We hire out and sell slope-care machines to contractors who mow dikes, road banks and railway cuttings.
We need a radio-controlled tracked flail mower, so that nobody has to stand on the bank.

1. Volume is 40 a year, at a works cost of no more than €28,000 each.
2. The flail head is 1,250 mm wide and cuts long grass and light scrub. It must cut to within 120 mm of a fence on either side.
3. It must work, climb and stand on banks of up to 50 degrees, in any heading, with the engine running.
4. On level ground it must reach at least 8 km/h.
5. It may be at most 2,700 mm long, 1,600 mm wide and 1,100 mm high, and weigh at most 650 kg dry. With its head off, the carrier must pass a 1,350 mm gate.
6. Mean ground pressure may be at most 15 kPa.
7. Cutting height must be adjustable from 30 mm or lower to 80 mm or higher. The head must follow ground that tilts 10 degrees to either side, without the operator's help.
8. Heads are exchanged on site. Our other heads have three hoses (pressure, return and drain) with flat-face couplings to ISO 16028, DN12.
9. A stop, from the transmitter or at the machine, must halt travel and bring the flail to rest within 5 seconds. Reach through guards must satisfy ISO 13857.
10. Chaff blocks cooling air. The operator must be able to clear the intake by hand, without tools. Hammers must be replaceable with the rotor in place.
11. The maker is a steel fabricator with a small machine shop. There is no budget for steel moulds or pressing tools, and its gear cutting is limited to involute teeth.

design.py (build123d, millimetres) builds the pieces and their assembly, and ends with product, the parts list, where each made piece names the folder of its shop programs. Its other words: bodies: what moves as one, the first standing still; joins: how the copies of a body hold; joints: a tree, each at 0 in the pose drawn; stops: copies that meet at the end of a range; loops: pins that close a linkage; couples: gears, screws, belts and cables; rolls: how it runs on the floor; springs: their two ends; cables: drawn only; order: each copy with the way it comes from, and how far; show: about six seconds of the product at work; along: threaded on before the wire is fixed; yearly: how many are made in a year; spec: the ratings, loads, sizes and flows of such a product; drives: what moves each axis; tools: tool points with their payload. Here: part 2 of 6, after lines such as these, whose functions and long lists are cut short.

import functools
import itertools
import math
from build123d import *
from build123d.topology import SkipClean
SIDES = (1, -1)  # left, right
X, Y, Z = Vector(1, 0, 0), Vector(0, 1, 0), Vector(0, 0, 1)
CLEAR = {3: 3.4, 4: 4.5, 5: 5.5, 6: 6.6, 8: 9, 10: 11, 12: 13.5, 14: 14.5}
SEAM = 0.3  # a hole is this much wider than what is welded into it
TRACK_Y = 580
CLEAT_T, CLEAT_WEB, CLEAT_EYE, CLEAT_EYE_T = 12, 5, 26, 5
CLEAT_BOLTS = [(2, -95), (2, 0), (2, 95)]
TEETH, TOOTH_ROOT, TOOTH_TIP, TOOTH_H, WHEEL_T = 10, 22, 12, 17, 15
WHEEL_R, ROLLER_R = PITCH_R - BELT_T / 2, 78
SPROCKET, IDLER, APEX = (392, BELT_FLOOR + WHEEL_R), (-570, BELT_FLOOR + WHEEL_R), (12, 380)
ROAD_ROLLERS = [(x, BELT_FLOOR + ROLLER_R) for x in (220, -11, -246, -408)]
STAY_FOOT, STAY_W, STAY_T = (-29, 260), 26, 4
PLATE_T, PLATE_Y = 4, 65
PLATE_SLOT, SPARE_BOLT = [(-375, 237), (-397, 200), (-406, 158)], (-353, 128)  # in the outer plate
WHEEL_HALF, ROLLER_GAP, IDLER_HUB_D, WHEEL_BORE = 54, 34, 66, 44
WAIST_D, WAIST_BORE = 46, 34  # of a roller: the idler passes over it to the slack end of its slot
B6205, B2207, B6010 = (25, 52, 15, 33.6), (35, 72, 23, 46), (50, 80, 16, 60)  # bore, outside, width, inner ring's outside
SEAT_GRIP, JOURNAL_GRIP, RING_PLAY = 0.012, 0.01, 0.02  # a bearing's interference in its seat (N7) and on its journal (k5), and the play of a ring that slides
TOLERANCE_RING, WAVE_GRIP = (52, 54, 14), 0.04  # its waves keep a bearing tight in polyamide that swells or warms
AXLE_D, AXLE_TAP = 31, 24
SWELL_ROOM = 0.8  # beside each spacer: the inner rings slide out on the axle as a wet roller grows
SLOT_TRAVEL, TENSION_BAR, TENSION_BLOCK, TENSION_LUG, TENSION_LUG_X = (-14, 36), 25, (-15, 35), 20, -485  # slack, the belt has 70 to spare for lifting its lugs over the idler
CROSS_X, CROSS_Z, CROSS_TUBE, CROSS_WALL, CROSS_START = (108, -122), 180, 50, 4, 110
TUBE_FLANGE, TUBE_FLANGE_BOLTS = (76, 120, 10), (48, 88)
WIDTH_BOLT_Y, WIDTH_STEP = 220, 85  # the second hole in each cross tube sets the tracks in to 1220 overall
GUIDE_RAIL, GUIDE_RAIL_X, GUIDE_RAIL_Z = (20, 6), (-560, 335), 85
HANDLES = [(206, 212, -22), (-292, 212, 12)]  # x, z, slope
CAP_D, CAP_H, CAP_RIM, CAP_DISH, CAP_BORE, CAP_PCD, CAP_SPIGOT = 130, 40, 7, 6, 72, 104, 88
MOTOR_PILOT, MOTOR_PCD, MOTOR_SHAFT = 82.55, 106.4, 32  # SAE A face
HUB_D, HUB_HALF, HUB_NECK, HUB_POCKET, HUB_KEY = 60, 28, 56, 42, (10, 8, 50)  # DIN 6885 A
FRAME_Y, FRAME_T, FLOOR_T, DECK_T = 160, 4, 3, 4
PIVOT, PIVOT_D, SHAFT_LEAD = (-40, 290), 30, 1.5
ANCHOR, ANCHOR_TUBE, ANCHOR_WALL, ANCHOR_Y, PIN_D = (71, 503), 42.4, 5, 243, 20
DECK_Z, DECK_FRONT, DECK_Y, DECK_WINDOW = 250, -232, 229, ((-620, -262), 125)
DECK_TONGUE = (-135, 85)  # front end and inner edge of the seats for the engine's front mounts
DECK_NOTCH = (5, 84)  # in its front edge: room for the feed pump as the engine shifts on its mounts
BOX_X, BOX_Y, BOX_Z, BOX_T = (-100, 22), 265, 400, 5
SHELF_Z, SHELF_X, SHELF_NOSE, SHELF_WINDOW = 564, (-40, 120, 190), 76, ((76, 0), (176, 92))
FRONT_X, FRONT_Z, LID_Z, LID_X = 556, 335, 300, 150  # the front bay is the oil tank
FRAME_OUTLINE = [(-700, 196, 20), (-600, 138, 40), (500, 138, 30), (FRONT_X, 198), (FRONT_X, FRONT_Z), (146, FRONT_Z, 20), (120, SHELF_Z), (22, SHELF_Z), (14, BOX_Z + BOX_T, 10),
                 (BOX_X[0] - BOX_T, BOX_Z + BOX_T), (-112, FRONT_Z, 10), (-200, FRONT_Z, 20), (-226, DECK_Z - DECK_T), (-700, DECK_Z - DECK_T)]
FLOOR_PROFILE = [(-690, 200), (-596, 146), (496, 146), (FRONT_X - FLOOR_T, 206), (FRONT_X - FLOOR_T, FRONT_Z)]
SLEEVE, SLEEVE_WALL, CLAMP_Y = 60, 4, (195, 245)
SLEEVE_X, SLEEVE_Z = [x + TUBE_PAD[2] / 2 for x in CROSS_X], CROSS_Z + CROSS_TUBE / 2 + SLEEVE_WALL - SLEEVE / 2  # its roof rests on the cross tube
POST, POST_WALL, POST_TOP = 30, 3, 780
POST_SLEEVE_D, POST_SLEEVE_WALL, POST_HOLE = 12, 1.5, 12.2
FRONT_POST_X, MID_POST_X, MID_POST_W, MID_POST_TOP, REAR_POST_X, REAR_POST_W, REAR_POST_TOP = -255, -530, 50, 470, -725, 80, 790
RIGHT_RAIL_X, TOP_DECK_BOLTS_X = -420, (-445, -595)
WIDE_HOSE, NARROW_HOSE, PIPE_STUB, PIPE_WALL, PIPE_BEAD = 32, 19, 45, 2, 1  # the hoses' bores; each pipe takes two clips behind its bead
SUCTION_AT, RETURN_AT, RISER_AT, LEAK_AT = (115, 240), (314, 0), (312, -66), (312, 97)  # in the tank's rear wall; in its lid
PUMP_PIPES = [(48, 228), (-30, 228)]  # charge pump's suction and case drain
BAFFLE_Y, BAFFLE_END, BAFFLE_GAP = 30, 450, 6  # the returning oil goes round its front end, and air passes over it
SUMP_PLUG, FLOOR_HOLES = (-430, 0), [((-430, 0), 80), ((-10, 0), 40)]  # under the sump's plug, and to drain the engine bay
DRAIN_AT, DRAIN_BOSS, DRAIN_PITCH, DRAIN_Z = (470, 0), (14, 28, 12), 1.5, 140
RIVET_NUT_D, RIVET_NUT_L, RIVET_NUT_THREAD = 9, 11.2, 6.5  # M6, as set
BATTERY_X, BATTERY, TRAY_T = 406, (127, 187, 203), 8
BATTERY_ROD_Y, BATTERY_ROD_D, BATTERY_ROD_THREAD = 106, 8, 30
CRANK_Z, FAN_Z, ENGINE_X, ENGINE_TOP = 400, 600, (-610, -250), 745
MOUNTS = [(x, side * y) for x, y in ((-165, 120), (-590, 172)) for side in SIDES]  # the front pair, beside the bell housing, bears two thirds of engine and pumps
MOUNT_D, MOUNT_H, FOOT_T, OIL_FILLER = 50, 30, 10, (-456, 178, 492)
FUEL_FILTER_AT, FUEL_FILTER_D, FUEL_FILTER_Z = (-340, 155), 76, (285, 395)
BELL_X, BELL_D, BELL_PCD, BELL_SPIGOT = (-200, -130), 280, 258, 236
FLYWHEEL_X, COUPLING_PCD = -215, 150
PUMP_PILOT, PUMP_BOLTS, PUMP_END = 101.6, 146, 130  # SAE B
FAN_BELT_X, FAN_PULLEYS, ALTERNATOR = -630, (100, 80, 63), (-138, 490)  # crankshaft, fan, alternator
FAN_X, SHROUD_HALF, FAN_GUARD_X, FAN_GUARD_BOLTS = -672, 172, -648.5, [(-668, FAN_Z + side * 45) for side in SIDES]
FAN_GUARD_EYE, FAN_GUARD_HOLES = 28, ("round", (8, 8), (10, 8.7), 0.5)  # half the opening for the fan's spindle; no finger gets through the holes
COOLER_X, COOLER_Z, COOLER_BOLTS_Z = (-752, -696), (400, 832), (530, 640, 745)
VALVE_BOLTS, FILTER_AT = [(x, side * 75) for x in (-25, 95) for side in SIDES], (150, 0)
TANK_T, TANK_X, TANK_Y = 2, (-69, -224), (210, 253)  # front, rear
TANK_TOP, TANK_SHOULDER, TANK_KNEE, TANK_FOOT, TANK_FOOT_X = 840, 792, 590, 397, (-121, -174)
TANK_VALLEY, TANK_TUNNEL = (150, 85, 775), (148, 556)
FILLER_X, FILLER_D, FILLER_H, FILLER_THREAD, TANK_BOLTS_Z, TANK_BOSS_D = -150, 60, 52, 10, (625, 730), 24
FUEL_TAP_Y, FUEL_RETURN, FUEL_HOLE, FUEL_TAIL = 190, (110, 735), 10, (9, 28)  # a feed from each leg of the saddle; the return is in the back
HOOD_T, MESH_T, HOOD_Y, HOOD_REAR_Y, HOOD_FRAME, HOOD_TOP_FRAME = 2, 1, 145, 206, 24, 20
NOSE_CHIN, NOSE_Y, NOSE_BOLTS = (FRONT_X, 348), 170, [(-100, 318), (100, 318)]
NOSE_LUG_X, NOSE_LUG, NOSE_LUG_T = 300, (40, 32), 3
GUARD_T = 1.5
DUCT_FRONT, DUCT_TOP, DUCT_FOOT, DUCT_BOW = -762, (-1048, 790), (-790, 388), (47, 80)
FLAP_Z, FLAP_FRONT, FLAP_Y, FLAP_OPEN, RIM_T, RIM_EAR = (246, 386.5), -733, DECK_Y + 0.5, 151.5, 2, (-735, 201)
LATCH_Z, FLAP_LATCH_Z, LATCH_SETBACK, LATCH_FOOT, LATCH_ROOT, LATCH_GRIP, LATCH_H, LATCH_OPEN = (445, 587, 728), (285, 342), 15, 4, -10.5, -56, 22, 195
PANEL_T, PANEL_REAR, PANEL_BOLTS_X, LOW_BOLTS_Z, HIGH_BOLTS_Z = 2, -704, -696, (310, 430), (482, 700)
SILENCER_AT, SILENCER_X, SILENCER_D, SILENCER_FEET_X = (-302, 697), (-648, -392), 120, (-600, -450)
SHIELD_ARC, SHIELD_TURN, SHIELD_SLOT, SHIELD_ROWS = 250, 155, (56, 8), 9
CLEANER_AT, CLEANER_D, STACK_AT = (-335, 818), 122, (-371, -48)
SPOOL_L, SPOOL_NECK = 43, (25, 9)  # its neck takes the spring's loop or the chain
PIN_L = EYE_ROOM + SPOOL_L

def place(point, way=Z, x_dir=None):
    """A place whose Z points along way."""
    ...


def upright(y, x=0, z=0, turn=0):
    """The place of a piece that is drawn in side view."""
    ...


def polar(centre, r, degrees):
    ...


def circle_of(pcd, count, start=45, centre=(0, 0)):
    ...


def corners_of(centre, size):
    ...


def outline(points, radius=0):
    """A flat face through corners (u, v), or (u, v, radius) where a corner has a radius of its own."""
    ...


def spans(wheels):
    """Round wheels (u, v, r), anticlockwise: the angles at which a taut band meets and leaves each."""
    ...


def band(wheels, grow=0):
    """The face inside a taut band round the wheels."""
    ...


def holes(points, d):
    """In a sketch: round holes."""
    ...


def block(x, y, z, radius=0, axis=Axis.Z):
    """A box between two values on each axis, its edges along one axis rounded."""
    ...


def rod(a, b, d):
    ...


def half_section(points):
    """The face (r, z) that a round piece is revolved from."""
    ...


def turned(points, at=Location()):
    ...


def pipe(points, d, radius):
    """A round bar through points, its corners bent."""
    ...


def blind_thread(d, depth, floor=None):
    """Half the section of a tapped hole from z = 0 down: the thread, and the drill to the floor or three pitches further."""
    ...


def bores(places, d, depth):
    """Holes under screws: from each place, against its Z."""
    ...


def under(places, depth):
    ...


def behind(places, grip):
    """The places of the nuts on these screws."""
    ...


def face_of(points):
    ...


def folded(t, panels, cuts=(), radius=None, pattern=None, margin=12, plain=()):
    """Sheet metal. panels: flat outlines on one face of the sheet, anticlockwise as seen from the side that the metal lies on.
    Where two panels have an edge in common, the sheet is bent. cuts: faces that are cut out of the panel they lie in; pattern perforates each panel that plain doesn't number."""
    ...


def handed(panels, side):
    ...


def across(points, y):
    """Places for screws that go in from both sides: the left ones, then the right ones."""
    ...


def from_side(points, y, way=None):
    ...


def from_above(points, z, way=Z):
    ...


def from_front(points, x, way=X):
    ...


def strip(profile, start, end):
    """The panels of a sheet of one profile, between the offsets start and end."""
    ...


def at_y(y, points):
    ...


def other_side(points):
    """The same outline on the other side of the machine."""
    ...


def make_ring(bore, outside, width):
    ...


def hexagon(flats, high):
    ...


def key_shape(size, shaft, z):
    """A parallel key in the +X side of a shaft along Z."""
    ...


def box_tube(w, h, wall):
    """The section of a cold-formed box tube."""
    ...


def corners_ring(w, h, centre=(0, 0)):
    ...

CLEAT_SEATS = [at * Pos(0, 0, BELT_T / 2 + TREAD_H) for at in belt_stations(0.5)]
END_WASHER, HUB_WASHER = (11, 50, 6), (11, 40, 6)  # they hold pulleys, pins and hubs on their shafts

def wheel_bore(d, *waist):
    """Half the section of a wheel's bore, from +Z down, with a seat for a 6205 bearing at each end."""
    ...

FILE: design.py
def make_roller():
    """A twin wheel that straddles the belt's guide lugs"""
    lower = [(ROLLER_R - 2, -WHEEL_HALF), (ROLLER_R, 2 - WHEEL_HALF), (ROLLER_R, -ROLLER_GAP), (WAIST_D / 2, -ROLLER_GAP)]
    with BuildPart() as roller:
        revolve(half_section(wheel_bore(TOLERANCE_RING[1], (WAIST_BORE / 2, ROLLER_GAP)) + lower + [(r, -z) for r, z in reversed(lower)]), Axis.Z)
    return roller.part


def make_idler_hub():
    lower = [(IDLER_HUB_D / 2 - 1, -WHEEL_HALF), (IDLER_HUB_D / 2, 1 - WHEEL_HALF)]
    with BuildPart() as hub:
        revolve(half_section(wheel_bore(B6205[1]) + lower + [(r, -z) for r, z in reversed(lower)]), Axis.Z)
    return hub.part


def make_idler():
    with BuildPart() as idler:
        with BuildSketch():
            Circle(WHEEL_R)
            add(holes([(0, 0)], IDLER_HUB_D + SEAM) + holes(circle_of(138, 6), 46), mode=Mode.SUBTRACT)
        extrude(amount=WHEEL_T / 2, both=True)
    return idler.part


def make_axle():
    seat, shoulder = (B6205[0] - RING_PLAY) / 2, WHEEL_HALF - B6205[2]
    upper = [(AXLE_D / 2, shoulder), (seat, shoulder), (seat, PLATE_Y - 1), (seat - 1, PLATE_Y)] + [(r, PLATE_Y + z) for r, z in blind_thread(12, AXLE_TAP)]
    with BuildPart() as axle:
        revolve(half_section(upper + [(r, -z) for r, z in reversed(upper)]), Axis.Z)
    return axle.part


def make_axle_spacer():
    return make_ring(B6205[0] + 0.2, 32, PLATE_Y - WHEEL_HALF - SWELL_ROOM)


MOTOR_FACE = -PLATE_Y - PLATE_T
MOTOR_PORTS = (66, 18, MOTOR_FACE - 87)  # behind the shaft, above and below it, across
TRACK_MOTOR_THREADS = [Pos(*p, MOTOR_FACE) for p in circle_of(MOTOR_PCD, 4)]


def make_track_motor():
    """Orbital motor with a parking brake, along Z from the belt's middle"""
    with BuildPart() as motor:
        add(turned([(0, -48), (0, MOTOR_FACE - 118), (44, MOTOR_FACE - 118), (50, MOTOR_FACE - 110), (50, MOTOR_FACE - 60), (62, MOTOR_FACE - 55), (62, MOTOR_FACE - 26),
                    (68, MOTOR_FACE - 26), (68, MOTOR_FACE), (MOTOR_PILOT / 2, MOTOR_FACE), (MOTOR_PILOT / 2, MOTOR_FACE + 12), (32, MOTOR_FACE + 14), (32, -38), (22, -38), (22, -48)]))
        add(block((-MOTOR_PORTS[0], -30), (-36, 36), (MOTOR_FACE - 108, MOTOR_FACE - 66), 6, Axis.X))  # port block
        add(bores(TRACK_MOTOR_THREADS, 12, 24) + [rod((0, 0, -100), (0, 0, 0), 44.2)], mode=Mode.SUBTRACT)
    return motor.part


def make_track_motor_shaft():
    r = MOTOR_SHAFT / 2 - 0.01
    with BuildPart() as shaft:
        revolve(half_section([(0, -99.9), (22, -99.9), (22, -HUB_HALF), (r, -HUB_HALF), (r, HUB_HALF - 2), (r - 1, HUB_HALF - 1), (5, HUB_HALF - 1), (5, 2), (0, 2)]), Axis.Z)
        add(key_shape(HUB_KEY, MOTOR_SHAFT, 0), mode=Mode.SUBTRACT)
    return shaft.part


def on_tracks(points, *offsets):
    """Places on both tracks, the left one first. Z points away from the belt's middle, or outward where it lies on it."""
    return [place((p[0], side * (TRACK_Y + y), p[1]), Y * side * (-1 if y < 0 else 1)) for side in SIDES for p in points for y in offsets]


def in_tracks(*offsets):
    """The places of pieces that are drawn in side view."""
    return [upright(side * (TRACK_Y + y)) for side in SIDES for y in offsets]


PLATE_FACE = PLATE_Y + PLATE_T
BOTH_FACES = (-PLATE_FACE, PLATE_FACE)
WHEELS = [*ROAD_ROLLERS, APEX, IDLER]
TENSION_LINE = [(side * (TRACK_Y + face * (PLATE_FACE + TENSION_BAR / 2)), IDLER[1]) for side in SIDES for face in (-1, 1)]
CAP_SEATS = on_tracks(circle_of(CAP_PCD, 4, centre=SPROCKET), PLATE_FACE)
AT = {
    "Track belt": in_tracks(0),
    "Cleat": [belt * at for belt in in_tracks(0) for at in CLEAT_SEATS],
    "Inner plate": in_tracks(-PLATE_Y - PLATE_T / 2),
    "Outer plate": in_tracks(PLATE_Y + PLATE_T / 2),
    "Cross tube": [place((x, side * CROSS_START, CROSS_Z), Y * side) for side in SIDES for x in CROSS_X],
    "Tube pad": [place(Vector(x, side * CROSS_START, CROSS_Z) + way * CROSS_TUBE / 2, way, Y * side) for side in SIDES for x in CROSS_X for way in (X, -Z)],
    "Tube flange": on_tracks([(x, CROSS_Z) for x in CROSS_X], PLATE_Y - TUBE_FLANGE[2]),
    "Guide rail": on_tracks([(GUIDE_RAIL_X[0], GUIDE_RAIL_Z)], *BOTH_FACES),
    "Handle": [place((x, side * (TRACK_Y + PLATE_FACE), z), Y * side, at_y(0, [polar((0, 0), 1, slope)])[0]) for side in SIDES for x, z, slope in HANDLES],
    "Tension lug": [place((TENSION_LUG_X, y, z), X) for y, z in TENSION_LINE],
    "Tension block": on_tracks([IDLER], *BOTH_FACES),
    "Apex stay": in_tracks(PLATE_FACE + STAY_T / 2),
    "Hub cap": on_tracks([SPROCKET], PLATE_FACE),
    "Sprocket": [upright(side * TRACK_Y, *SPROCKET) for side in SIDES],
    "Sprocket hub": on_tracks([SPROCKET], 0),
    "Track motor": on_tracks([SPROCKET], 0),
    "Track motor shaft": on_tracks([SPROCKET], 0),
    "Sprocket key": on_tracks([SPROCKET], 0),
    "Hub washer": on_tracks([SPROCKET], HUB_HALF),
    "Hub bearing inner ring": on_tracks([SPROCKET], PLATE_Y),
    "Hub bearing outer ring": on_tracks([SPROCKET], PLATE_Y),
    "Tolerance ring": on_tracks(WHEELS[:-1], B6205[2] - WHEEL_HALF, WHEEL_HALF - B6205[2]),
    "Roller": on_tracks(WHEELS[:-1], 0),
    "Idler": on_tracks([IDLER], 0),
    "Idler hub": on_tracks([IDLER], 0),
    "Axle": on_tracks([*WHEELS, STAY_FOOT], 0),
    "Axle spacer": on_tracks(WHEELS, -WHEEL_HALF, WHEEL_HALF),
    "Wheel bearing inner ring": on_tracks(WHEELS, B6205[2] - WHEEL_HALF, WHEEL_HALF - B6205[2]),
    "Wheel bearing outer ring": on_tracks(WHEELS, B6205[2] - WHEEL_HALF, WHEEL_HALF - B6205[2]),
}
FASTENERS = {  # name: standard, places
    "Cleat screw": ("ISO7380 M8x30", [at * Pos(*p, CLEAT_EYE_T) for at in AT["Cleat"] for p in CLEAT_BOLTS[::2]]),
    "Middle cleat screw": ("ISO7380 M8x16", [at * Pos(*CLEAT_BOLTS[1], CLEAT_EYE_T) for at in AT["Cleat"]]),
    "Inner axle screw": ("ISO4017 M12x25", on_tracks([*WHEELS[:-1], STAY_FOOT], -PLATE_FACE)),
    "Outer axle screw": ("ISO4017 M12x25", on_tracks(ROAD_ROLLERS, PLATE_FACE)),
    "Stay screw": ("ISO4017 M12x25", on_tracks([APEX, STAY_FOOT], PLATE_FACE + STAY_T)),
    "Idler screw": ("ISO4017 M12x50", on_tracks([IDLER], -PLATE_FACE - TENSION_BAR, PLATE_FACE + TENSION_BAR)),
    "Jack screw": ("ISO4017 M12x80", [place((IDLER[0] + TENSION_BLOCK[1] + 80, y, z), X) for y, z in TENSION_LINE]),
    "Jack nut": ("ISO4035 M12", [place((TENSION_LUG_X + TENSION_LUG / 2, y, z), X) for y, z in TENSION_LINE]),
    "Plate screw": ("ISO4017 M10x16", on_tracks([p for x in CROSS_X for p in corners_of((x, CROSS_Z), TUBE_FLANGE_BOLTS)], PLATE_FACE)),
    "Spare bolt": ("ISO4017 M10x20", behind(on_tracks([SPARE_BOLT], PLATE_FACE), PLATE_T)),
    "Spare nut": ("ISO7040 M10", on_tracks([SPARE_BOLT], PLATE_FACE)),
    "Cap screw": ("ISO4762 M6x45", under(CAP_SEATS, CAP_DISH - CAP_H)),
    "Cap nut": ("ISO4032 M6", behind(CAP_SEATS, PLATE_T)),
    "Track motor screw": ("ISO4762 M12x25", [at * hole * Pos(0, 0, PLATE_T) for at in AT["Track motor"] for hole in TRACK_MOTOR_THREADS]),
    "Hub screw": ("ISO4017 M10x25", on_tracks([SPROCKET], HUB_HALF + HUB_WASHER[2])),
}


# ---- Chassis

INNER_Y = FRAME_Y - FRAME_T
POST_Y = DECK_Y - POST / 2
RAIL_START = REAR_POST_X + REAR_POST_W / 2
DUCT_LATCHES, FLAP_LATCHES = [(DUCT_FRONT + LATCH_SETBACK, z) for z in LATCH_Z], [(FLAP_FRONT + LATCH_SETBACK, z) for z in FLAP_LATCH_Z]
LATCHES = DUCT_LATCHES + FLAP_LATCHES
COOLER_BOLTS = [(REAR_POST_X - 3, z) for z in COOLER_BOLTS_Z]
NOSE_SCREWS, NOSE_LUG_BOLT = from_front(NOSE_BOLTS, FRONT_X + HOOD_T), (NOSE_LUG_X, NOSE_BOLTS[0][1])
TOP_DECK_BOLTS = [(x, side * POST_Y) for x in TOP_DECK_BOLTS_X for side in SIDES]
SHIELD_BOLTS = [(x, POST_TOP - POST / 2) for x in (-480, -640)]


def make_chassis_side():
    with BuildPart() as plate:
        with BuildSketch():
            add(outline(FRAME_OUTLINE))
            add(holes([PIVOT], PIVOT_D + 0.3) + holes([ANCHOR], ANCHOR_TUBE + SEAM) + holes([NOSE_LUG_BOLT], RIVET_NUT_D), mode=Mode.SUBTRACT)
            with Locations([(x, SLEEVE_Z) for x in SLEEVE_X]):
                RectangleRounded(SLEEVE + SEAM, SLEEVE + SEAM, 2 * SLEEVE_WALL, mode=Mode.SUBTRACT)
        extrude(amount=FRAME_T / 2, both=True)
    return plate.part


def make_chassis_floor():
    with BuildPart() as floor:
        add(folded(FLOOR_T, strip(at_y(0, FLOOR_PROFILE), Y * INNER_Y, -Y * INNER_Y)))
        add(bores(NOSE_SCREWS, RIVET_NUT_D, 10) + bores(from_above([DRAIN_AT], DRAIN_Z, -Z), DRAIN_BOSS[1] + SEAM, DRAIN_BOSS[2]), mode=Mode.SUBTRACT)
        add([hole for point, d in FLOOR_HOLES for hole in bores(from_above([point], DRAIN_Z, -Z), d, DRAIN_BOSS[2])], mode=Mode.SUBTRACT)
    return floor.part


TANK_BACK_X = LID_X - FLOOR_T
WIDE_PIPES = from_front([SUCTION_AT], TANK_BACK_X, -X) + from_above([RETURN_AT], LID_Z)
OIL_PIPES = from_above([RISER_AT, LEAK_AT], LID_Z) + from_front(PUMP_PIPES, TANK_BACK_X, -X)


def hose_pipe(hose):
    """A beaded spigot for a hose of this bore; the tank's outer face is z = 0."""
    seat, bead, bore, foot = hose / 2, hose / 2 + PIPE_BEAD, hose / 2 - PIPE_WALL, -FLOOR_T - 2
    with BuildPart() as spigot:
        revolve(half_section([(bore, foot), (bead, foot), (bead, 6), (seat, 7), (seat, PIPE_STUB - 8), (bead, PIPE_STUB - 7), (bead, PIPE_STUB - 5), (seat - 0.5, PIPE_STUB), (bore, PIPE_STUB)]), Axis.Z)
    return spigot.part


def make_suction_pipe():
    return hose_pipe(WIDE_HOSE)


def make_oil_pipe():
    return hose_pipe(NARROW_HOSE)


def make_tank_baffle():
    low, top = FLOOR_PROFILE[1][1], LID_Z - FLOOR_T - BAFFLE_GAP
    with BuildPart() as baffle:
        extrude(outline([(LID_X, low), (BAFFLE_END, low), (BAFFLE_END, top, 10), (LID_X, top)]), FLOOR_T / 2, both=True)
    return baffle.part


def make_drain_boss():
    return make_ring(*DRAIN_BOSS)


DRAIN_RING = (14.2, 18, 1.5)


def make_drain_ring():
    return make_ring(*DRAIN_RING)


def make_drain_plug():
    with BuildPart() as plug:
        revolve(half_section([(0, -12), (7, -12), (7, 0), (9.5, 0), (9.5, 3), (0, 3)]), Axis.Z)
        with BuildSketch(Plane.XY.offset(3)):
            RegularPolygon(3, 6, major_radius=False)
        extrude(amount=-7, mode=Mode.SUBTRACT)
    return plug.part


def make_oil_tank_lid():
    profile = [(FRONT_X - FLOOR_T, LID_Z - FLOOR_T), (LID_X, LID_Z - FLOOR_T), (LID_X, FLOOR_PROFILE[1][1])]
    with BuildPart() as lid:
        add(folded(FLOOR_T, strip(at_y(0, profile), Y * INNER_Y, -Y * INNER_Y)))
        add([hole for places, hose in ((WIDE_PIPES, WIDE_HOSE), (OIL_PIPES, NARROW_HOSE)) for hole in bores(places, hose + 2 * PIPE_BEAD + SEAM, FLOOR_T)], mode=Mode.SUBTRACT)
    return lid.part


def make_sleeve():
    with BuildPart() as sleeve:
        extrude(box_tube(SLEEVE, SLEEVE, SLEEVE_WALL), BOX_Y + BOX_T, both=True)
        add([rod((0, -SLEEVE, side * y), (0, 0, side * y), CLEAR[10]) for side in SIDES for y in CLAMP_Y], mode=Mode.SUBTRACT)
        add([rod(*((u, CROSS_Z - SLEEVE_Z, side * WIDTH_BOLT_Y) for u in (-SLEEVE, SLEEVE)), CLEAR[12]) for side in SIDES], mode=Mode.SUBTRACT)
    return sleeve.part


def make_engine_deck():
    """Its tail is the floor of the cooling duct, and the flap shuts round it."""
    (rear, front), half = DECK_WINDOW
    left = [(DECK_FRONT, DECK_TONGUE[1]), DECK_TONGUE, (DECK_TONGUE[0], INNER_Y), (DECK_FRONT, INNER_Y, 0), (DECK_FRONT, DECK_Y), *((p.X + FLAP_Y - DECK_Y, p.Y) for p in bowed(DUCT_FOOT[0], 0)[:2])]
    with BuildPart() as deck:
        with BuildSketch():
            add(outline(left + [(x, -y, *r) for x, y, *r in reversed(left)], 4))
            add([outline(corners_ring(front - rear, 2 * half, ((front + rear) / 2, 0)), 20), *holes(MOUNTS, CLEAR[10])], mode=Mode.SUBTRACT)
            with Locations((DECK_FRONT, 0)):
                RectangleRounded(2 * DECK_NOTCH[0], DECK_NOTCH[1], 3, mode=Mode.SUBTRACT)
        extrude(amount=DECK_T)
    return deck.part


def make_rivet_nut():
    with BuildPart() as nut:
        step = RIVET_NUT_THREAD - RIVET_NUT_L
        revolve(half_section([(3.6, 0), (3.6, step), (3, step), (3, -RIVET_NUT_L), (RIVET_NUT_D / 2, -RIVET_NUT_L), (RIVET_NUT_D / 2, 0)]), Axis.Z)
    return nut.part


def post(x, w, top, bolts, more=()):
    """An upright tube about its foot, drilled for rivet nuts through both walls, so that it serves on either side."""
    with BuildPart() as tube:
        extrude(box_tube(w, POST, POST_WALL), top - DECK_Z, dir=Z)
        add([rod((u - x, -POST, z - DECK_Z), (u - x, POST, z - DECK_Z), RIVET_NUT_D) for u, z in bolts] + list(more), mode=Mode.SUBTRACT)
    return tube.part


def make_front_post():
    return post(FRONT_POST_X, POST, POST_TOP, [(FRONT_POST_X, z) for z in LOW_BOLTS_Z + HIGH_BOLTS_Z], [rod((-POST, 0, z - DECK_Z), (POST, 0, z - DECK_Z), CLEAR[8]) for z in TANK_BOLTS_Z])


def make_middle_post():
    return post(MID_POST_X, MID_POST_W, MID_POST_TOP, [(MID_POST_X + side * 12, z) for side in SIDES for z in LOW_BOLTS_Z])


def make_rear_post():
    bolts = [(PANEL_BOLTS_X, z) for z in LOW_BOLTS_Z + HIGH_BOLTS_Z] + LATCHES
    return post(REAR_POST_X, REAR_POST_W, REAR_POST_TOP, bolts, [rod((x - REAR_POST_X, -POST, z - DECK_Z), (x - REAR_POST_X, POST, z - DECK_Z), POST_HOLE) for x, z in COOLER_BOLTS])


def make_post_sleeve():
    """Keeps a cooler screw from crushing the post; its welds are dressed flush"""
    return make_ring(POST_SLEEVE_D - 2 * POST_SLEEVE_WALL, POST_SLEEVE_D, POST)


def rail(end, side_bolts):
    with BuildPart() as tube:
        extrude(box_tube(POST, POST, POST_WALL), end - RAIL_START, dir=Z)
        add([rod((0, 0, x - RAIL_START), (0, POST, x - RAIL_START), RIVET_NUT_D) for x in TOP_DECK_BOLTS_X], mode=Mode.SUBTRACT)
        if side_bolts:
            add([rod((0, 0, x - RAIL_START), (-POST, 0, x - RAIL_START), RIVET_NUT_D) for x, _ in side_bolts], mode=Mode.SUBTRACT)
    return tube.part


def make_left_rail():
    return rail(FRONT_POST_X - POST / 2, [])


def make_right_rail():
    return rail(RIGHT_RAIL_X, SHIELD_BOLTS)


def pivot_box(side):
    (rear, front), foot = BOX_X, SLEEVE_Z + SLEEVE / 2
    wall = at_y(BOX_Y, [(rear, foot), (rear, BOX_Z - 1), (rear, BOX_Z), (front, BOX_Z), (front, foot + 40), (front - 40, foot)])
    roof = [wall[3], wall[2], (rear, FRAME_Y, BOX_Z), (front, FRAME_Y, BOX_Z)]
    back = [wall[1], wall[0], (rear, FRAME_Y, foot), (rear, FRAME_Y, BOX_Z - 1)]
    with BuildPart() as box:
        add(folded(BOX_T, handed([wall, roof, back], side)))
        add(bores(from_side([PIVOT], side * (BOX_Y + BOX_T)), PIVOT_D + 0.3, BOX_T), mode=Mode.SUBTRACT)
    return box.part


def make_left_pivot_box():
    return pivot_box(1)


def make_right_pivot_box():
    return pivot_box(-1)


def make_cross_shaft():
    return make_ring(ANCHOR_TUBE - 2 * ANCHOR_WALL, ANCHOR_TUBE, 2 * (ANCHOR_Y - 5))

def shouldered_pin(spigot, spigot_l, collar, collar_l):
    """A pin for cylinder, spring or chain. Its shoulder is z = 0; its end is tapped M10."""
    r = PIN_D / 2 - 0.03
    with BuildPart() as pin:
        revolve(half_section([(0, -collar_l - spigot_l), (spigot / 2 - 1, -collar_l - spigot_l), (spigot / 2, 1 - collar_l - spigot_l), (spigot / 2, -collar_l), (collar / 2, -collar_l),
                              (collar / 2, 0), (r, 0), (r, PIN_L - 1), (r - 1, PIN_L), *((u, PIN_L + z) for u, z in blind_thread(10, 24))]), Axis.Z)
    return pin.part


def make_anchor_pin():
    return shouldered_pin(ANCHOR_TUBE - 2 * ANCHOR_WALL - SEAM, 30, 42, 5)


def make_spool():
    bore, neck, body = PIN_D / 2 + 0.1, SPOOL_NECK[0] / 2, SPOOL_L - SPOOL_NECK[1]
    with BuildPart() as spool:
        revolve(half_section([(bore, 0), (18, 0), (18, body), (neck, body), (neck, SPOOL_L), (bore, SPOOL_L)]), Axis.Z)
    return spool.part


FILTER_BOLTS = [(FILTER_AT[0], side * 58) for side in SIDES]


def make_valve_shelf():
    rear, middle, front = SHELF_X
    half = [(front, SHELF_NOSE), (middle + 10, 96), (middle, INNER_Y), (20, INNER_Y), (rear, 92)]
    with BuildPart() as shelf:
        with BuildSketch():
            add(outline(half + [(x, -y) for x, y in reversed(half)], 6))
            add([outline(corners_ring(*SHELF_WINDOW[1], SHELF_WINDOW[0]), 8), *holes(VALVE_BOLTS + FILTER_BOLTS, CLEAR[8])], mode=Mode.SUBTRACT)
        extrude(amount=DECK_T)
    return shelf.part


BATTERY_ROD_L, BATTERY_POLES, POLE = BATTERY[2] + 22, [(-42, side * 65) for side in SIDES], (18, 22)
TERMINAL_L = 34


def make_battery_rod():
    with BuildPart() as piece:
        Cylinder(BATTERY_ROD_D / 2, BATTERY_ROD_L, align=(Align.CENTER, Align.CENTER, Align.MIN))
    return piece.part


def make_battery_tray():
    with BuildPart() as tray:
        with BuildSketch():
            RectangleRounded(BATTERY[0] + 16, 2 * BATTERY_ROD_Y + 24, 10)
            RectangleRounded(BATTERY[0] + 0.6, BATTERY[1] + 0.6, 4, mode=Mode.SUBTRACT)
            add(holes([(0, side * BATTERY_ROD_Y) for side in SIDES], BATTERY_ROD_D), mode=Mode.SUBTRACT)
        extrude(amount=TRAY_T)
    return tray.part


def make_battery_clamp():
    with BuildPart() as clamp:
        with BuildSketch():
            RectangleRounded(26, 2 * BATTERY_ROD_Y + 26, 6)
            add(holes([(0, side * BATTERY_ROD_Y) for side in SIDES], CLEAR[8]), mode=Mode.SUBTRACT)
        extrude(amount=PLATE_T)
    return clamp.part


def make_battery():
    with BuildPart() as battery:
        add(block((-BATTERY[0] / 2, BATTERY[0] / 2), (-BATTERY[1] / 2, BATTERY[1] / 2), (0, BATTERY[2]), 6))
        add([rod((*p, BATTERY[2]), (*p, BATTERY[2] + POLE[1]), POLE[0]) for p in BATTERY_POLES])
    return battery.part


def terminal(half, high):
    with BuildPart() as piece:
        add(block((-TERMINAL_L, half), (-half, half), (2, high), 5))
        add(rod((0, 0, 0), (0, 0, POLE[1] + 1), POLE[0]), mode=Mode.SUBTRACT)
    return piece.part


def make_plus_terminal():
    return terminal(16, 34)


def make_minus_terminal():
    return terminal(13, 18)


# ---- Engine, pumps and cooler; the bought units are drawn to their outside

ON_CRANK = place((0, 0, CRANK_Z), X)  # its Z is the machine's x
FOOT_Z = DECK_Z + MOUNT_H
BELL_SEATS = from_front(circle_of(BELL_PCD, 6, 0, (0, CRANK_Z)), BELL_X[0])
COUPLING_SEATS = from_front(circle_of(COUPLING_PCD, 4, 45, (0, CRANK_Z)), FLYWHEEL_X)
PUMP_SEATS = from_front([(side * PUMP_BOLTS / 2, CRANK_Z) for side in SIDES], BELL_X[1])
GEAR_PUMP_SEATS = from_front([(side * MOTOR_PCD / 2, CRANK_Z) for side in SIDES], PUMP_END)
CLEANER_SEATS = from_above([(CLEANER_AT[0] + side * 72, 0) for side in SIDES], ENGINE_TOP)
TURBO = Vector(-325, -148, 655)
TURBO_INLET = Vector(-392, -160, 700)
WATER_PORTS = [(Vector(-650, -146, 742), Vector(-545, -130, 730)), (Vector(-650, 146, 456), Vector(-560, 140, 446))]  # on the radiator, on the engine
OIL_COOLER_PORTS = [Vector(-672, y, 413) for y in (-140, -172)]
TRAVEL_PORTS = [Vector(side * 55 + 38 - 40 * k, side * (98 + 33 * k), CRANK_Z - 30) for side in SIDES for k in (0, 1)]  # elbows that point forward
PUMP_COILS = [Vector(x, side * 98, CRANK_Z + 52) for side in SIDES for x in (-75, 35)]
GEAR_PUMP_PORTS = [Vector(PUMP_END + 70, 24, CRANK_Z + 54), Vector(PUMP_END + 130, 0, CRANK_Z + 52)]
UNDER_SHELF = SHELF_Z - 21
FEED_PORTS, TANK_PORT, FILTER_PORT = [Vector(60, 30, UNDER_SHELF), Vector(60, 0, UNDER_SHELF)], Vector(-10, -2, UNDER_SHELF), Vector(120, -31, UNDER_SHELF)
FLAIL_VALVE_PORTS = [Vector(x, -66, SHELF_Z + 32) for x in (36, 80, -8)]  # pressure, drain, return
LIFT_VALVE_PORTS = [Vector(x, side * 66, SHELF_Z + 72) for side in SIDES for x in (8, -14)]
BRAKE_PORTS = [Vector(44, side * 66, SHELF_Z + 72) for side in SIDES]
LEAK_PORT = Vector(72, 84, SHELF_Z + 47)
FEED_PUMP = [Vector(-204, side * 18, 246) for side in SIDES]  # its inlets, low down, so that either leg of the tank fills it on a bank
SUCTION_PORT = Vector(108, -78, 326)
VALVE_COILS = [Vector(x, y, SHELF_Z + 150) for x, y in ((0, 28), (70, 28), (35, 0), (70, -28), (0, -28))]


def elbow(foot, end, way, d):
    """A fitting that leaves a unit against foot, and ends at a point, heading that way."""
    knee = end - way * 0.8 * d
    return rod(knee + foot, knee - foot.normalized() * 0.55 * d, d) + rod(knee, end, 0.9 * d)


def make_engine():
    """Three-cylinder turbo diesel with starter, alternator, feed pump, fuel filter and injection pump."""
    rear, front = ENGINE_X
    cylinders, cap = [rear + 85 + k * 95 for k in range(3)], Vector(OIL_FILLER)
    with BuildPart() as engine:
        add([block((rear + 20, front - 20), (-100, 100), (232, 330), 25), block(ENGINE_X, (-112, 112), (322, 470), 15), block(ENGINE_X, (-80, 80), (470, 605), 15),
             block((rear + 4, front), (-88, 88), (605, 690), 12), block((rear + 16, front - 2), (-58, 58), (690, ENGINE_TOP), 18), rod((front, 0, CRANK_Z), (BELL_X[0], 0, CRANK_Z), BELL_D)])
        for x, y in MOUNTS[:2]:  # feet on the flywheel's housing
            add([block((front + 5, x + 20), (y - 24, y + 24), (FOOT_Z, FOOT_Z + FOOT_T), 8), block((front + 7, BELL_X[0] - 2), (y - 22, y + 10), (FOOT_Z + 4, 365))])
        for x, y in MOUNTS[2:]:
            add([block((x - 20, x + 20), (math.copysign(90, y), math.copysign(196, y)), (FOOT_Z, FOOT_Z + FOOT_T), 8), block((x - 18, x + 18), (math.copysign(85, y), math.copysign(135, y)), (FOOT_Z + 4, 345))])
        add([rod((front - 150, 122, 455), (front, 122, 455), 74), rod((front - 110, 128, 508), (front - 10, 128, 508), 42), block((front - 14, front), (60, 150), (430, 525))])  # starter
        add([block((-590, -480), (70, 160), (480, 590), 12), rod((-460, 130, 400), (-460, 194, 400), 76), rod((-460, 100, 400), (-460, 130, 400), 50)])  # injection pump, oil filter
        add([rod(*((*FUEL_FILTER_AT, z) for z in FUEL_FILTER_Z), FUEL_FILTER_D), Pos(*FUEL_FILTER_AT, FUEL_FILTER_Z[1]) * block((-20, 20), (-50, 20), (-10, 12), 6)])  # fuel filter and its head
        add([rod((-560, 112, 652), (-300, 112, 652), 50), rod((-560, -112, 640), (-340, -112, 640), 46)])  # manifolds
        add([rod((x, -112, 642), (x, 112, 650), 34) for x in cylinders] + [rod((x, 72, 680), (x, 76, 722), 16) for x in cylinders])  # ports, injectors
        add([rod((-590, *ALTERNATOR), (-480, *ALTERNATOR), 108), block((-545, -525), (-100, -60), (470, 530))])  # alternator
        add(block((FEED_PUMP[0].X - 24, FEED_PUMP[0].X), (FEED_PUMP[1].Y - 12, FEED_PUMP[0].Y + 12), (FEED_PUMP[0].Z - 14, FEED_PUMP[0].Z + 20), 6, Axis.Y))
        add([rod(TURBO - X * 22, TURBO + X * 22, 92), rod(TURBO - X * 50, TURBO, 44), rod(TURBO - X * 88, TURBO - X * 46, 88), rod(TURBO_INLET - Z * 40, TURBO_INLET, 46),
             rod(TURBO + X * 8, (TURBO.X + 8, -196, TURBO.Z), 50)])
        add([rod((rear - 10, 0, FAN_Z), (rear + 10, 0, FAN_Z), 70), Pos(*SUMP_PLUG, 222) * hexagon(22, 10)])  # water pump, sump plug
        add([pipe([cap - Vector(0, 78, 38), cap - Z * 38, cap - Z * 8], 28, 20), rod(cap - Z * 14, cap, 38)])  # oil filler with dipstick, behind the control panel's notch
        add([elbow(foot, port, -X, 30) for (_, port), foot in zip(WATER_PORTS, (Vector(0, 54, -54), -Y * 40))])
        add([rod((front + 2, 0, CRANK_Z), (BELL_X[0], 0, CRANK_Z), BELL_SPIGOT + 0.1), rod((rear - 1, 0, CRANK_Z), (front + 3, 0, CRANK_Z), 45.1), rod((rear - 11, 0, FAN_Z), (rear + 30, 0, FAN_Z), 16.1)], mode=Mode.SUBTRACT)
        add(rod((rear, *ALTERNATOR), (rear + 60, *ALTERNATOR), 17.1), mode=Mode.SUBTRACT)
        add(bores(BELL_SEATS, 8, 20) + bores(CLEANER_SEATS, 8, 18) + bores(from_above(MOUNTS, FOOT_Z + FOOT_T), CLEAR[10], FOOT_T), mode=Mode.SUBTRACT)
    return engine.part


def vee_groove(d, z, top=12.7, pitch_depth=2.75, depth=14):
    """Half the section of a V-belt's groove, by rising z; d is the pitch diameter."""
    r, floor = d / 2 + pitch_depth, top / 2 - depth * math.tan(math.radians(17))
    return [(r, z - top / 2), (r - depth, z - floor), (r - depth, z + floor), (r, z + top / 2)]


def vee_belt(wheels):
    """An SPA belt round pulleys (u, v, pitch radius)."""
    half = lambda depth: 12.7 / 2 - depth * math.tan(math.radians(17))
    path = band(wheels).outer_wire()
    start = Vector(*polar(wheels[0], wheels[0][2], spans(wheels)[0][0]))
    out = (start - Vector(*wheels[0][:2])).normalized()
    with BuildPart() as belt:
        sweep(face_of([start + out * (2.75 - depth) + Z * side * half(depth) for depth, side in ((0, 1), (0, -1), (10, -1), (10, 1))]), path, is_frenet=False)
    return belt.part


def make_crankshaft():
    """The engine's turning part: pulley, shaft and flywheel."""
    groove, rear = vee_groove(FAN_PULLEYS[0], FAN_BELT_X), ENGINE_X[0]
    with BuildPart() as crank:
        add(turned([(0, FAN_BELT_X - 9), (groove[0][0], FAN_BELT_X - 9), *groove, (groove[0][0], FAN_BELT_X + 9), (28, FAN_BELT_X + 9), (28, rear - 0.2), (22.5, rear - 0.2),
                    (22.5, ENGINE_X[1] + 2.2), (40, ENGINE_X[1] + 2.2), (40, ENGINE_X[1] + 6), (112, ENGINE_X[1] + 6), (112, FLYWHEEL_X), (0, FLYWHEEL_X)], ON_CRANK))
        add(bores(COUPLING_SEATS, 8, 18), mode=Mode.SUBTRACT)
    return crank.part


def make_fan():
    """The engine's fan, on the water pump's spindle and pulley. It draws air through screen and cooler."""
    groove = vee_groove(FAN_PULLEYS[1], FAN_BELT_X)
    with BuildPart() as fan:
        revolve(half_section([(0, FAN_X - 15), (48, FAN_X - 15), (48, FAN_X + 15), (20, FAN_X + 15), (20, FAN_BELT_X - 9), (groove[0][0], FAN_BELT_X - 9), *groove, (groove[0][0], FAN_BELT_X + 9),
                              (8, FAN_BELT_X + 9), (8, ENGINE_X[0] + 29.8), (0, ENGINE_X[0] + 29.8)]), Axis.Z)
        blade = Pos(0, 0, FAN_X) * Rot(-22, 0, 0) * Solid.extrude(outline([(38, -18), (148, -34, 10), (148, 34, 10), (38, 18)]), Z * 3)
        add([Rot(0, 0, k * 360 / 7) * blade for k in range(7)])
    return fan.part


def make_alternator_shaft():
    groove = vee_groove(FAN_PULLEYS[2], FAN_BELT_X)
    with BuildPart() as shaft:
        revolve(half_section([(0, FAN_BELT_X - 9), (groove[0][0], FAN_BELT_X - 9), *groove, (groove[0][0], FAN_BELT_X + 9), (8.5, FAN_BELT_X + 9), (8.5, ENGINE_X[0] + 59.8), (0, ENGINE_X[0] + 59.8)]), Axis.Z)
    return shaft.part


def make_fan_belt():
    return vee_belt([(*centre, d / 2) for centre, d in zip([(0, CRANK_Z), (0, FAN_Z), ALTERNATOR], FAN_PULLEYS)])


FAN_GUARD_SEATS = across(FAN_GUARD_BOLTS, SHROUD_HALF)


def make_fan_guard():
    """The left half, about the fan's axis; turned over, it is the right one"""
    flat, heel = SHROUD_HALF * math.tan(math.pi / 8), FAN_GUARD_BOLTS[0][0] - 10
    upper = [(SHROUD_HALF, flat), (flat, SHROUD_HALF), (0.5, SHROUD_HALF), (0.5, FAN_GUARD_EYE), (FAN_GUARD_EYE, FAN_GUARD_EYE)]
    face = [Vector(FAN_GUARD_X, y, z) for y, z in upper + [(y, -z) for y, z in reversed(upper)]]
    with BuildPart() as guard:
        add(folded(GUARD_T, [face, [face[0], face[-1], *at_y(SHROUD_HALF, [(heel, -flat), (heel, flat)])]], pattern=FAN_GUARD_HOLES, margin=6, plain=[1]), clean=False)
        add(bores(from_side([(x, z - FAN_Z) for x, z in FAN_GUARD_BOLTS], SHROUD_HALF + GUARD_T), CLEAR[6], GUARD_T), mode=Mode.SUBTRACT, clean=False)
    return guard.part


def make_engine_mount():
    with BuildPart() as mount:
        revolve(half_section([(0, -20), (5, -20), (5, 0), (MOUNT_D / 2, 0), (MOUNT_D / 2, MOUNT_H), (5, MOUNT_H), (5, MOUNT_H + 25), (0, MOUNT_H + 25)]), Axis.Z)
    return mount.part


def spline(grow, start, end):
    """SAE B shaft end, 13 teeth."""
    return ON_CRANK * Pos(0, 0, start) * Solid.extrude(outline([polar((0, 0), r + grow, (k + turn) * 360 / 13) for k in range(13) for r, turn in ((9.4, 0), (11, 0.18), (11, 0.5), (9.4, 0.68))]), Z * (end - start))


def make_flange_coupling():
    with BuildPart() as coupling:
        add(turned([(0, FLYWHEEL_X), (98, FLYWHEEL_X), (98, FLYWHEEL_X + 10), (45, FLYWHEEL_X + 10), (40, FLYWHEEL_X + 28), (24, FLYWHEEL_X + 28), (24, -152), (0, -152)], ON_CRANK))
        add([spline(0.04, -195, -150), *bores(under(COUPLING_SEATS, -10), CLEAR[8], 10)], mode=Mode.SUBTRACT)
    return coupling.part


def make_bell_housing():
    length = BELL_X[1] - BELL_X[0]
    with BuildPart() as bell:
        revolve(half_section([(PUMP_PILOT / 2, length - 1), (PUMP_PILOT / 2, length - 20), (86, length - 20), (86, -4), (BELL_SPIGOT / 2 - 1, -4), (BELL_SPIGOT / 2, -3), (BELL_SPIGOT / 2, 0), (BELL_D / 2, 0),
                              (BELL_D / 2, 12), (94, 12), (94, length - 2), (92, length), (PUMP_PILOT / 2 + 1, length)]), Axis.Z)
        with Locations(circle_of(BELL_PCD, 6, 0)):
            Hole(CLEAR[8] / 2)
        with Locations([(side * PUMP_BOLTS / 2, 0) for side in SIDES]):
            Hole(12 / 2)
    return bell.part


def pump_flange(x, bolts, centre, ear, t):
    return ON_CRANK * Pos(0, 0, x) * Solid.extrude(band([(bolts / 2, 0, ear), (0, 0.01, centre), (-bolts / 2, 0, ear), (0, -0.01, centre)]), Z * t)


def make_travel_pump():
    """Tandem axial piston pump with charge pump, shock valves and two pairs of solenoids."""
    face = BELL_X[1]
    with BuildPart() as pump:
        add([pump_flange(face, PUMP_BOLTS, 60, 15, 14), rod((face - 9, 0, CRANK_Z), (PUMP_END, 0, CRANK_Z), PUMP_PILOT - 0.06), pump_flange(PUMP_END - 22, MOTOR_PCD, 52, 14, 22)])
        for x in (-55, 55):
            add(block((x - 46, x + 46), (-58, 58), (CRANK_Z - 58, CRANK_Z + 56), 14, Axis.X))
        add([rod(p, p - Y * p.Y * 0.7, 36) for p in PUMP_COILS] + [elbow(Y * (math.copysign(50, p.Y) - p.Y), p, X, 24) for p in TRAVEL_PORTS])
        add([rod((face - 10, 0, CRANK_Z), (face + 60, 0, CRANK_Z), 25.1), rod((face + 20, 0, CRANK_Z), (face + 60, 0, CRANK_Z), 36.1), rod((PUMP_END - 8, 0, CRANK_Z), (PUMP_END, 0, CRANK_Z), MOTOR_PILOT)], mode=Mode.SUBTRACT)
        add(bores(under(PUMP_SEATS, -14), CLEAR[12], 14) + bores(GEAR_PUMP_SEATS, 10, 20), mode=Mode.SUBTRACT)
    return pump.part


def make_travel_pump_shaft():
    with BuildPart() as shaft:
        add([rod((BELL_X[1] - 16, 0, CRANK_Z), (BELL_X[1] + 59.8, 0, CRANK_Z), 25), rod((BELL_X[1] + 20.2, 0, CRANK_Z), (BELL_X[1] + 59.8, 0, CRANK_Z), 36), spline(0, -185, BELL_X[1] - 16)])
    return shaft.part


def make_gear_pump():
    """Two sections, for flail and lift, on the travel pump's through drive."""
    with BuildPart() as pump:
        add([pump_flange(PUMP_END, MOTOR_PCD, 50, 13, 12), rod((PUMP_END - 6, 0, CRANK_Z), (PUMP_END, 0, CRANK_Z), MOTOR_PILOT - 0.06)])
        add([block((a, b), (-w, w), (CRANK_Z - w - 12, CRANK_Z + w + 6), 18, Axis.X) for a, b, w in ((PUMP_END + 12, PUMP_END + 100, 40), (PUMP_END + 100, PUMP_END + 160, 33))])
        add([rod(p - Z * 40, p, d) for p, d in zip(GEAR_PUMP_PORTS, (24, 16))])
        add(pipe([(PUMP_END + 60, -30, CRANK_Z - 34), (PUMP_END + 60, SUCTION_PORT.Y, SUCTION_PORT.Z), SUCTION_PORT], WIDE_HOSE, 30))  # inlet elbow with its hose tail
        add(bores(under(GEAR_PUMP_SEATS, -12), CLEAR[10], 12), mode=Mode.SUBTRACT)
    return pump.part


def make_valve_block():
    """Flail valve with relief; lift valve with relief, flow regulator and load holding; float valve, which opens both ends of the cylinders to the tank; the brakes' release valve.
    The flail motor's drain and the brakes' vent leave by the leak port, apart from the return through cooler and filter."""
    with BuildPart() as valves:
        add([block((-36, 106), (-88, 88), (SHELF_Z, SHELF_Z + 8), 8), block((-30, 100), (-60, 60), (SHELF_Z + 8, SHELF_Z + 90), 4)])
        add([rod(p - Z * 60, p, 36) for p in VALVE_COILS] + [rod(p, p - Y * p.Y / 2, d) for ports, d in ((FLAIL_VALVE_PORTS, 24), (LIFT_VALVE_PORTS + BRAKE_PORTS, 14)) for p in ports])
        add([elbow(Z * 24, p, way, d) for p, way, d in zip([*FEED_PORTS, TANK_PORT], (X, X, -X), (22, 14, 22))] + [elbow(-Y * 26, LEAK_PORT, X, 22)])
        add(bores(from_above(VALVE_BOLTS, SHELF_Z + 8), CLEAR[8], 8), mode=Mode.SUBTRACT)
    return valves.part


def make_oil_filter():
    x = FILTER_AT[0]
    with BuildPart() as piece:
        add([block((x - 30, x + 30), (-70, 70), (SHELF_Z, SHELF_Z + 8), 8), block((x - 34, x + 38), (-38, 38), (SHELF_Z + 8, SHELF_Z + 52), 10),
             turned([(0, 52), (40, 52), (42, 58), (42, 180), (34, 190), (0, 192)], Pos(x + 4, 0, SHELF_Z)), elbow(Z * 24, FILTER_PORT, -X, 22)])
        add(bores(from_above(FILTER_BOLTS, SHELF_Z + 8), CLEAR[8], 8), mode=Mode.SUBTRACT)
    return piece.part


COOLER_Y = DECK_Y - POST
COOLER_SEATS = across(COOLER_BOLTS, COOLER_Y)


def make_cooler():
    """Radiator and oil cooler in one frame, with the fan's shroud and the filler cap."""
    (rear, front), (low, top) = COOLER_X, COOLER_Z
    with BuildPart() as cooler:
        add([block(COOLER_X, (-COOLER_Y, COOLER_Y), (low, top - 45)), block(COOLER_X, (-185, 185), (top - 46, top), 14, Axis.Y), block((front, front + 42), (-SHROUD_HALF, SHROUD_HALF), (FAN_Z - SHROUD_HALF, FAN_Z + SHROUD_HALF), 30, Axis.X)])
        add(turned([(0, 0), (15, 0), (15, 27), (25, 27), (25, 35), (20, 40), (0, 40)], Pos(rear + 16, 0, top - 1)))
        add([rod(p - X * 20, p, 30) for p, _ in WATER_PORTS] + [rod(p - X * 30, p, 22) for p in OIL_COOLER_PORTS])
        add(rod((front, 0, FAN_Z), (front + 43, 0, FAN_Z), 320), mode=Mode.SUBTRACT)
        add([block((rear - 1, front + 1), (y - 4, y + 4), (FAN_Z - 150, FAN_Z + 150)) for y in range(-154, 155, 14)], mode=Mode.SUBTRACT)  # the air's way between the tubes
        add(bores(COOLER_SEATS, 8, 22) + bores(FAN_GUARD_SEATS, 6, 13), mode=Mode.SUBTRACT)
    return cooler.part


def make_cooler_baffle():
    """Shuts the gap under the cooler, so that the fan can't draw warm air back"""
    with BuildPart() as sheet:
        extrude(outline([(-COOLER_Y, DECK_Z), (COOLER_Y, DECK_Z), (COOLER_Y, COOLER_Z[0] - 1), (-COOLER_Y, COOLER_Z[0] - 1)]), GUARD_T, dir=Z)
    return sheet.part


def make_air_cleaner():
    x, z = CLEANER_AT
    r = CLEANER_D / 2
    with BuildPart() as cleaner:
        add(turned([(0, -122), (30, -122), (34, -108), (r - 4, -104), (r, -98), (r, 18), (r + 3, 18), (r + 3, 30), (r, 30), (r, 70), (r + 5, 70), (r + 5, 84), (r - 1, 84), (r - 3, 116), (r - 12, 122),
                    (r - 20, 122), (r - 22, 117), (0, 117)], place((x, 0, z), Y)))
        add(turned([(0, 0), (25, 0), (25, 50), (28, 50), (28, 58), (48, 58), (44, 86), (38, 91), (0, 92)], Pos(*STACK_AT, z)))  # stack and rain cap
        add([block((x - 82, x + 82), (-16, 16), (ENGINE_TOP, ENGINE_TOP + 6), 6), block((x - 34, x + 34), (-14, 14), (ENGINE_TOP + 6, z - 40))])
        add(pipe([(x, -120, z), (x, -168, z - 4), (TURBO_INLET.X + 8, -166, z - 50), TURBO_INLET + Z * 24, TURBO_INLET], 46, 25))  # hose to the turbocharger
        add(bores(under(CLEANER_SEATS, -6), CLEAR[8], 6), mode=Mode.SUBTRACT)
    return cleaner.part


SILENCER_SEATS = from_side([(x, SILENCER_AT[1]) for x in SILENCER_FEET_X], -DECK_Y - PANEL_T, Y)
ON_SILENCER = place((0, *SILENCER_AT), X)


def make_silencer():
    (rear, front), (y, z), r = SILENCER_X, SILENCER_AT, SILENCER_D / 2
    with BuildPart() as silencer:
        add(turned([(0, rear - 14), (34, rear - 14), (r - 6, rear - 6), (r, rear), (r, rear + 12), (r - 8, rear + 12), (r - 8, front - 12), (r, front - 12), (r, front), (r - 8, front + 4), (32, front + 26), (0, front + 26)], ON_SILENCER))
        add(pipe([(front + 20, y, z), (TURBO.X + 4, y + 6, z - 8), (TURBO.X + 8, -232, TURBO.Z), (TURBO.X + 8, -196, TURBO.Z)], 54, 30))
        tail = [(rear - 10, y, z), (rear - 42, y, z), (rear - 62, y - 48, z - 18)]
        add(pipe(tail, 44, 30))
        add(rod(tail[2], Vector(tail[2]) + (Vector(tail[1]) - Vector(tail[2])).normalized() * 30, 40), mode=Mode.SUBTRACT)
        add([rod(at.position, at.position - Y * 26, 24) for at in SILENCER_SEATS])
        add(bores(SILENCER_SEATS, 8, 16), mode=Mode.SUBTRACT)
    return silencer.part


SHIELD_L = SILENCER_X[1] - SILENCER_X[0]
SHIELD_SLOTS = [((k - (SHIELD_ROWS - 1) / 2) * SHIELD_ARC / (SHIELD_ROWS + 1), n * (SHIELD_SLOT[0] + 16)) for k in range(SHIELD_ROWS) for n in (-1, 0, 1)]  # angle, place along


def make_silencer_shield():
    """Rolled round the silencer, open toward the engine."""
    r = SILENCER_D / 2
    with BuildPart() as shield:
        revolve(Rot(0, 0, -SHIELD_ARC / 2) * half_section(corners_ring(GUARD_T, SHIELD_L, (r + GUARD_T / 2, 0))), Axis.Z, SHIELD_ARC)
        add([Rot(0, 0, angle) * block((r - 3, r + 4), (-SHIELD_SLOT[1] / 2, SHIELD_SLOT[1] / 2), (z - SHIELD_SLOT[0] / 2, z + SHIELD_SLOT[0] / 2)) for angle, z in SHIELD_SLOTS], mode=Mode.SUBTRACT)
    return shield.part


# ---- Fuel tank

def tank_y(x):
    return TANK_Y[0] + (x - TANK_X[0]) * (TANK_Y[1] - TANK_Y[0]) / (TANK_X[1] - TANK_X[0])


def tank_x(end, z):
    """Where the front (0) or the rear wall (1) lies below its knee."""
    return TANK_X[end] + (TANK_FOOT_X[end] - TANK_X[end]) * (TANK_KNEE - z) / (TANK_KNEE - TANK_FOOT)


TANK_RIDGE = [(TANK_Y[0], TANK_TOP), (TANK_VALLEY[0], TANK_TOP), TANK_VALLEY[1:]]


def tank_wall(end):
    x, foot, (inner, roof) = TANK_X[end], TANK_FOOT_X[end], TANK_TUNNEL
    upper = [(x, tank_y(x), TANK_KNEE), *[(x, tank_y(x), TANK_SHOULDER)] * end, *((x, y, z) for y, z in TANK_RIDGE)]
    lower = [(tank_x(end, roof), inner, roof), (foot, inner, TANK_FOOT), (foot, tank_y(foot), TANK_FOOT), upper[0]]
    panels = [[*half, *other_side(half)] for half in (upper, lower)]
    with BuildPart() as wall:
        add(folded(TANK_T, [panel[::-1] for panel in panels] if end else panels))
        if end:
            add(bores(from_front([FUEL_RETURN], x - TANK_T, -X), FUEL_HOLE, TANK_T), mode=Mode.SUBTRACT)
    return wall.part


def make_tank_front():
    return tank_wall(0)


def make_tank_back():
    return tank_wall(1)


def tank_side(side):
    (front, rear), (toe, heel) = TANK_X, TANK_FOOT_X
    wall = [(x, tank_y(x), z) for x, z in ((rear, TANK_SHOULDER), (front, TANK_TOP), (front, TANK_KNEE), (toe, TANK_FOOT), (heel, TANK_FOOT), (rear, TANK_KNEE))]
    with BuildPart() as sheet:
        add(folded(TANK_T, handed([wall, [wall[1], wall[0], (rear, TANK_Y[0], TANK_TOP)]], side)))
    return sheet.part


def make_tank_left_side():
    return tank_side(1)


def make_tank_right_side():
    return tank_side(-1)


def make_tank_top():
    ridge = [(0, y, z) for y, z in TANK_RIDGE]
    with BuildPart() as top:
        add(folded(TANK_T, strip([*ridge, *other_side(ridge)], X * TANK_X[0], X * TANK_X[1])))
        add(bores(from_above([(FILLER_X, 0)], TANK_VALLEY[2]), FILLER_D - 6, TANK_T), mode=Mode.SUBTRACT)
    return top.part


FUEL_PORTS = [place((sum(TANK_FOOT_X) / 2, side * FUEL_TAP_Y, TANK_FOOT - TANK_T), -Z, -Y * side) for side in SIDES] + from_front([FUEL_RETURN], TANK_X[1] - TANK_T, -X)
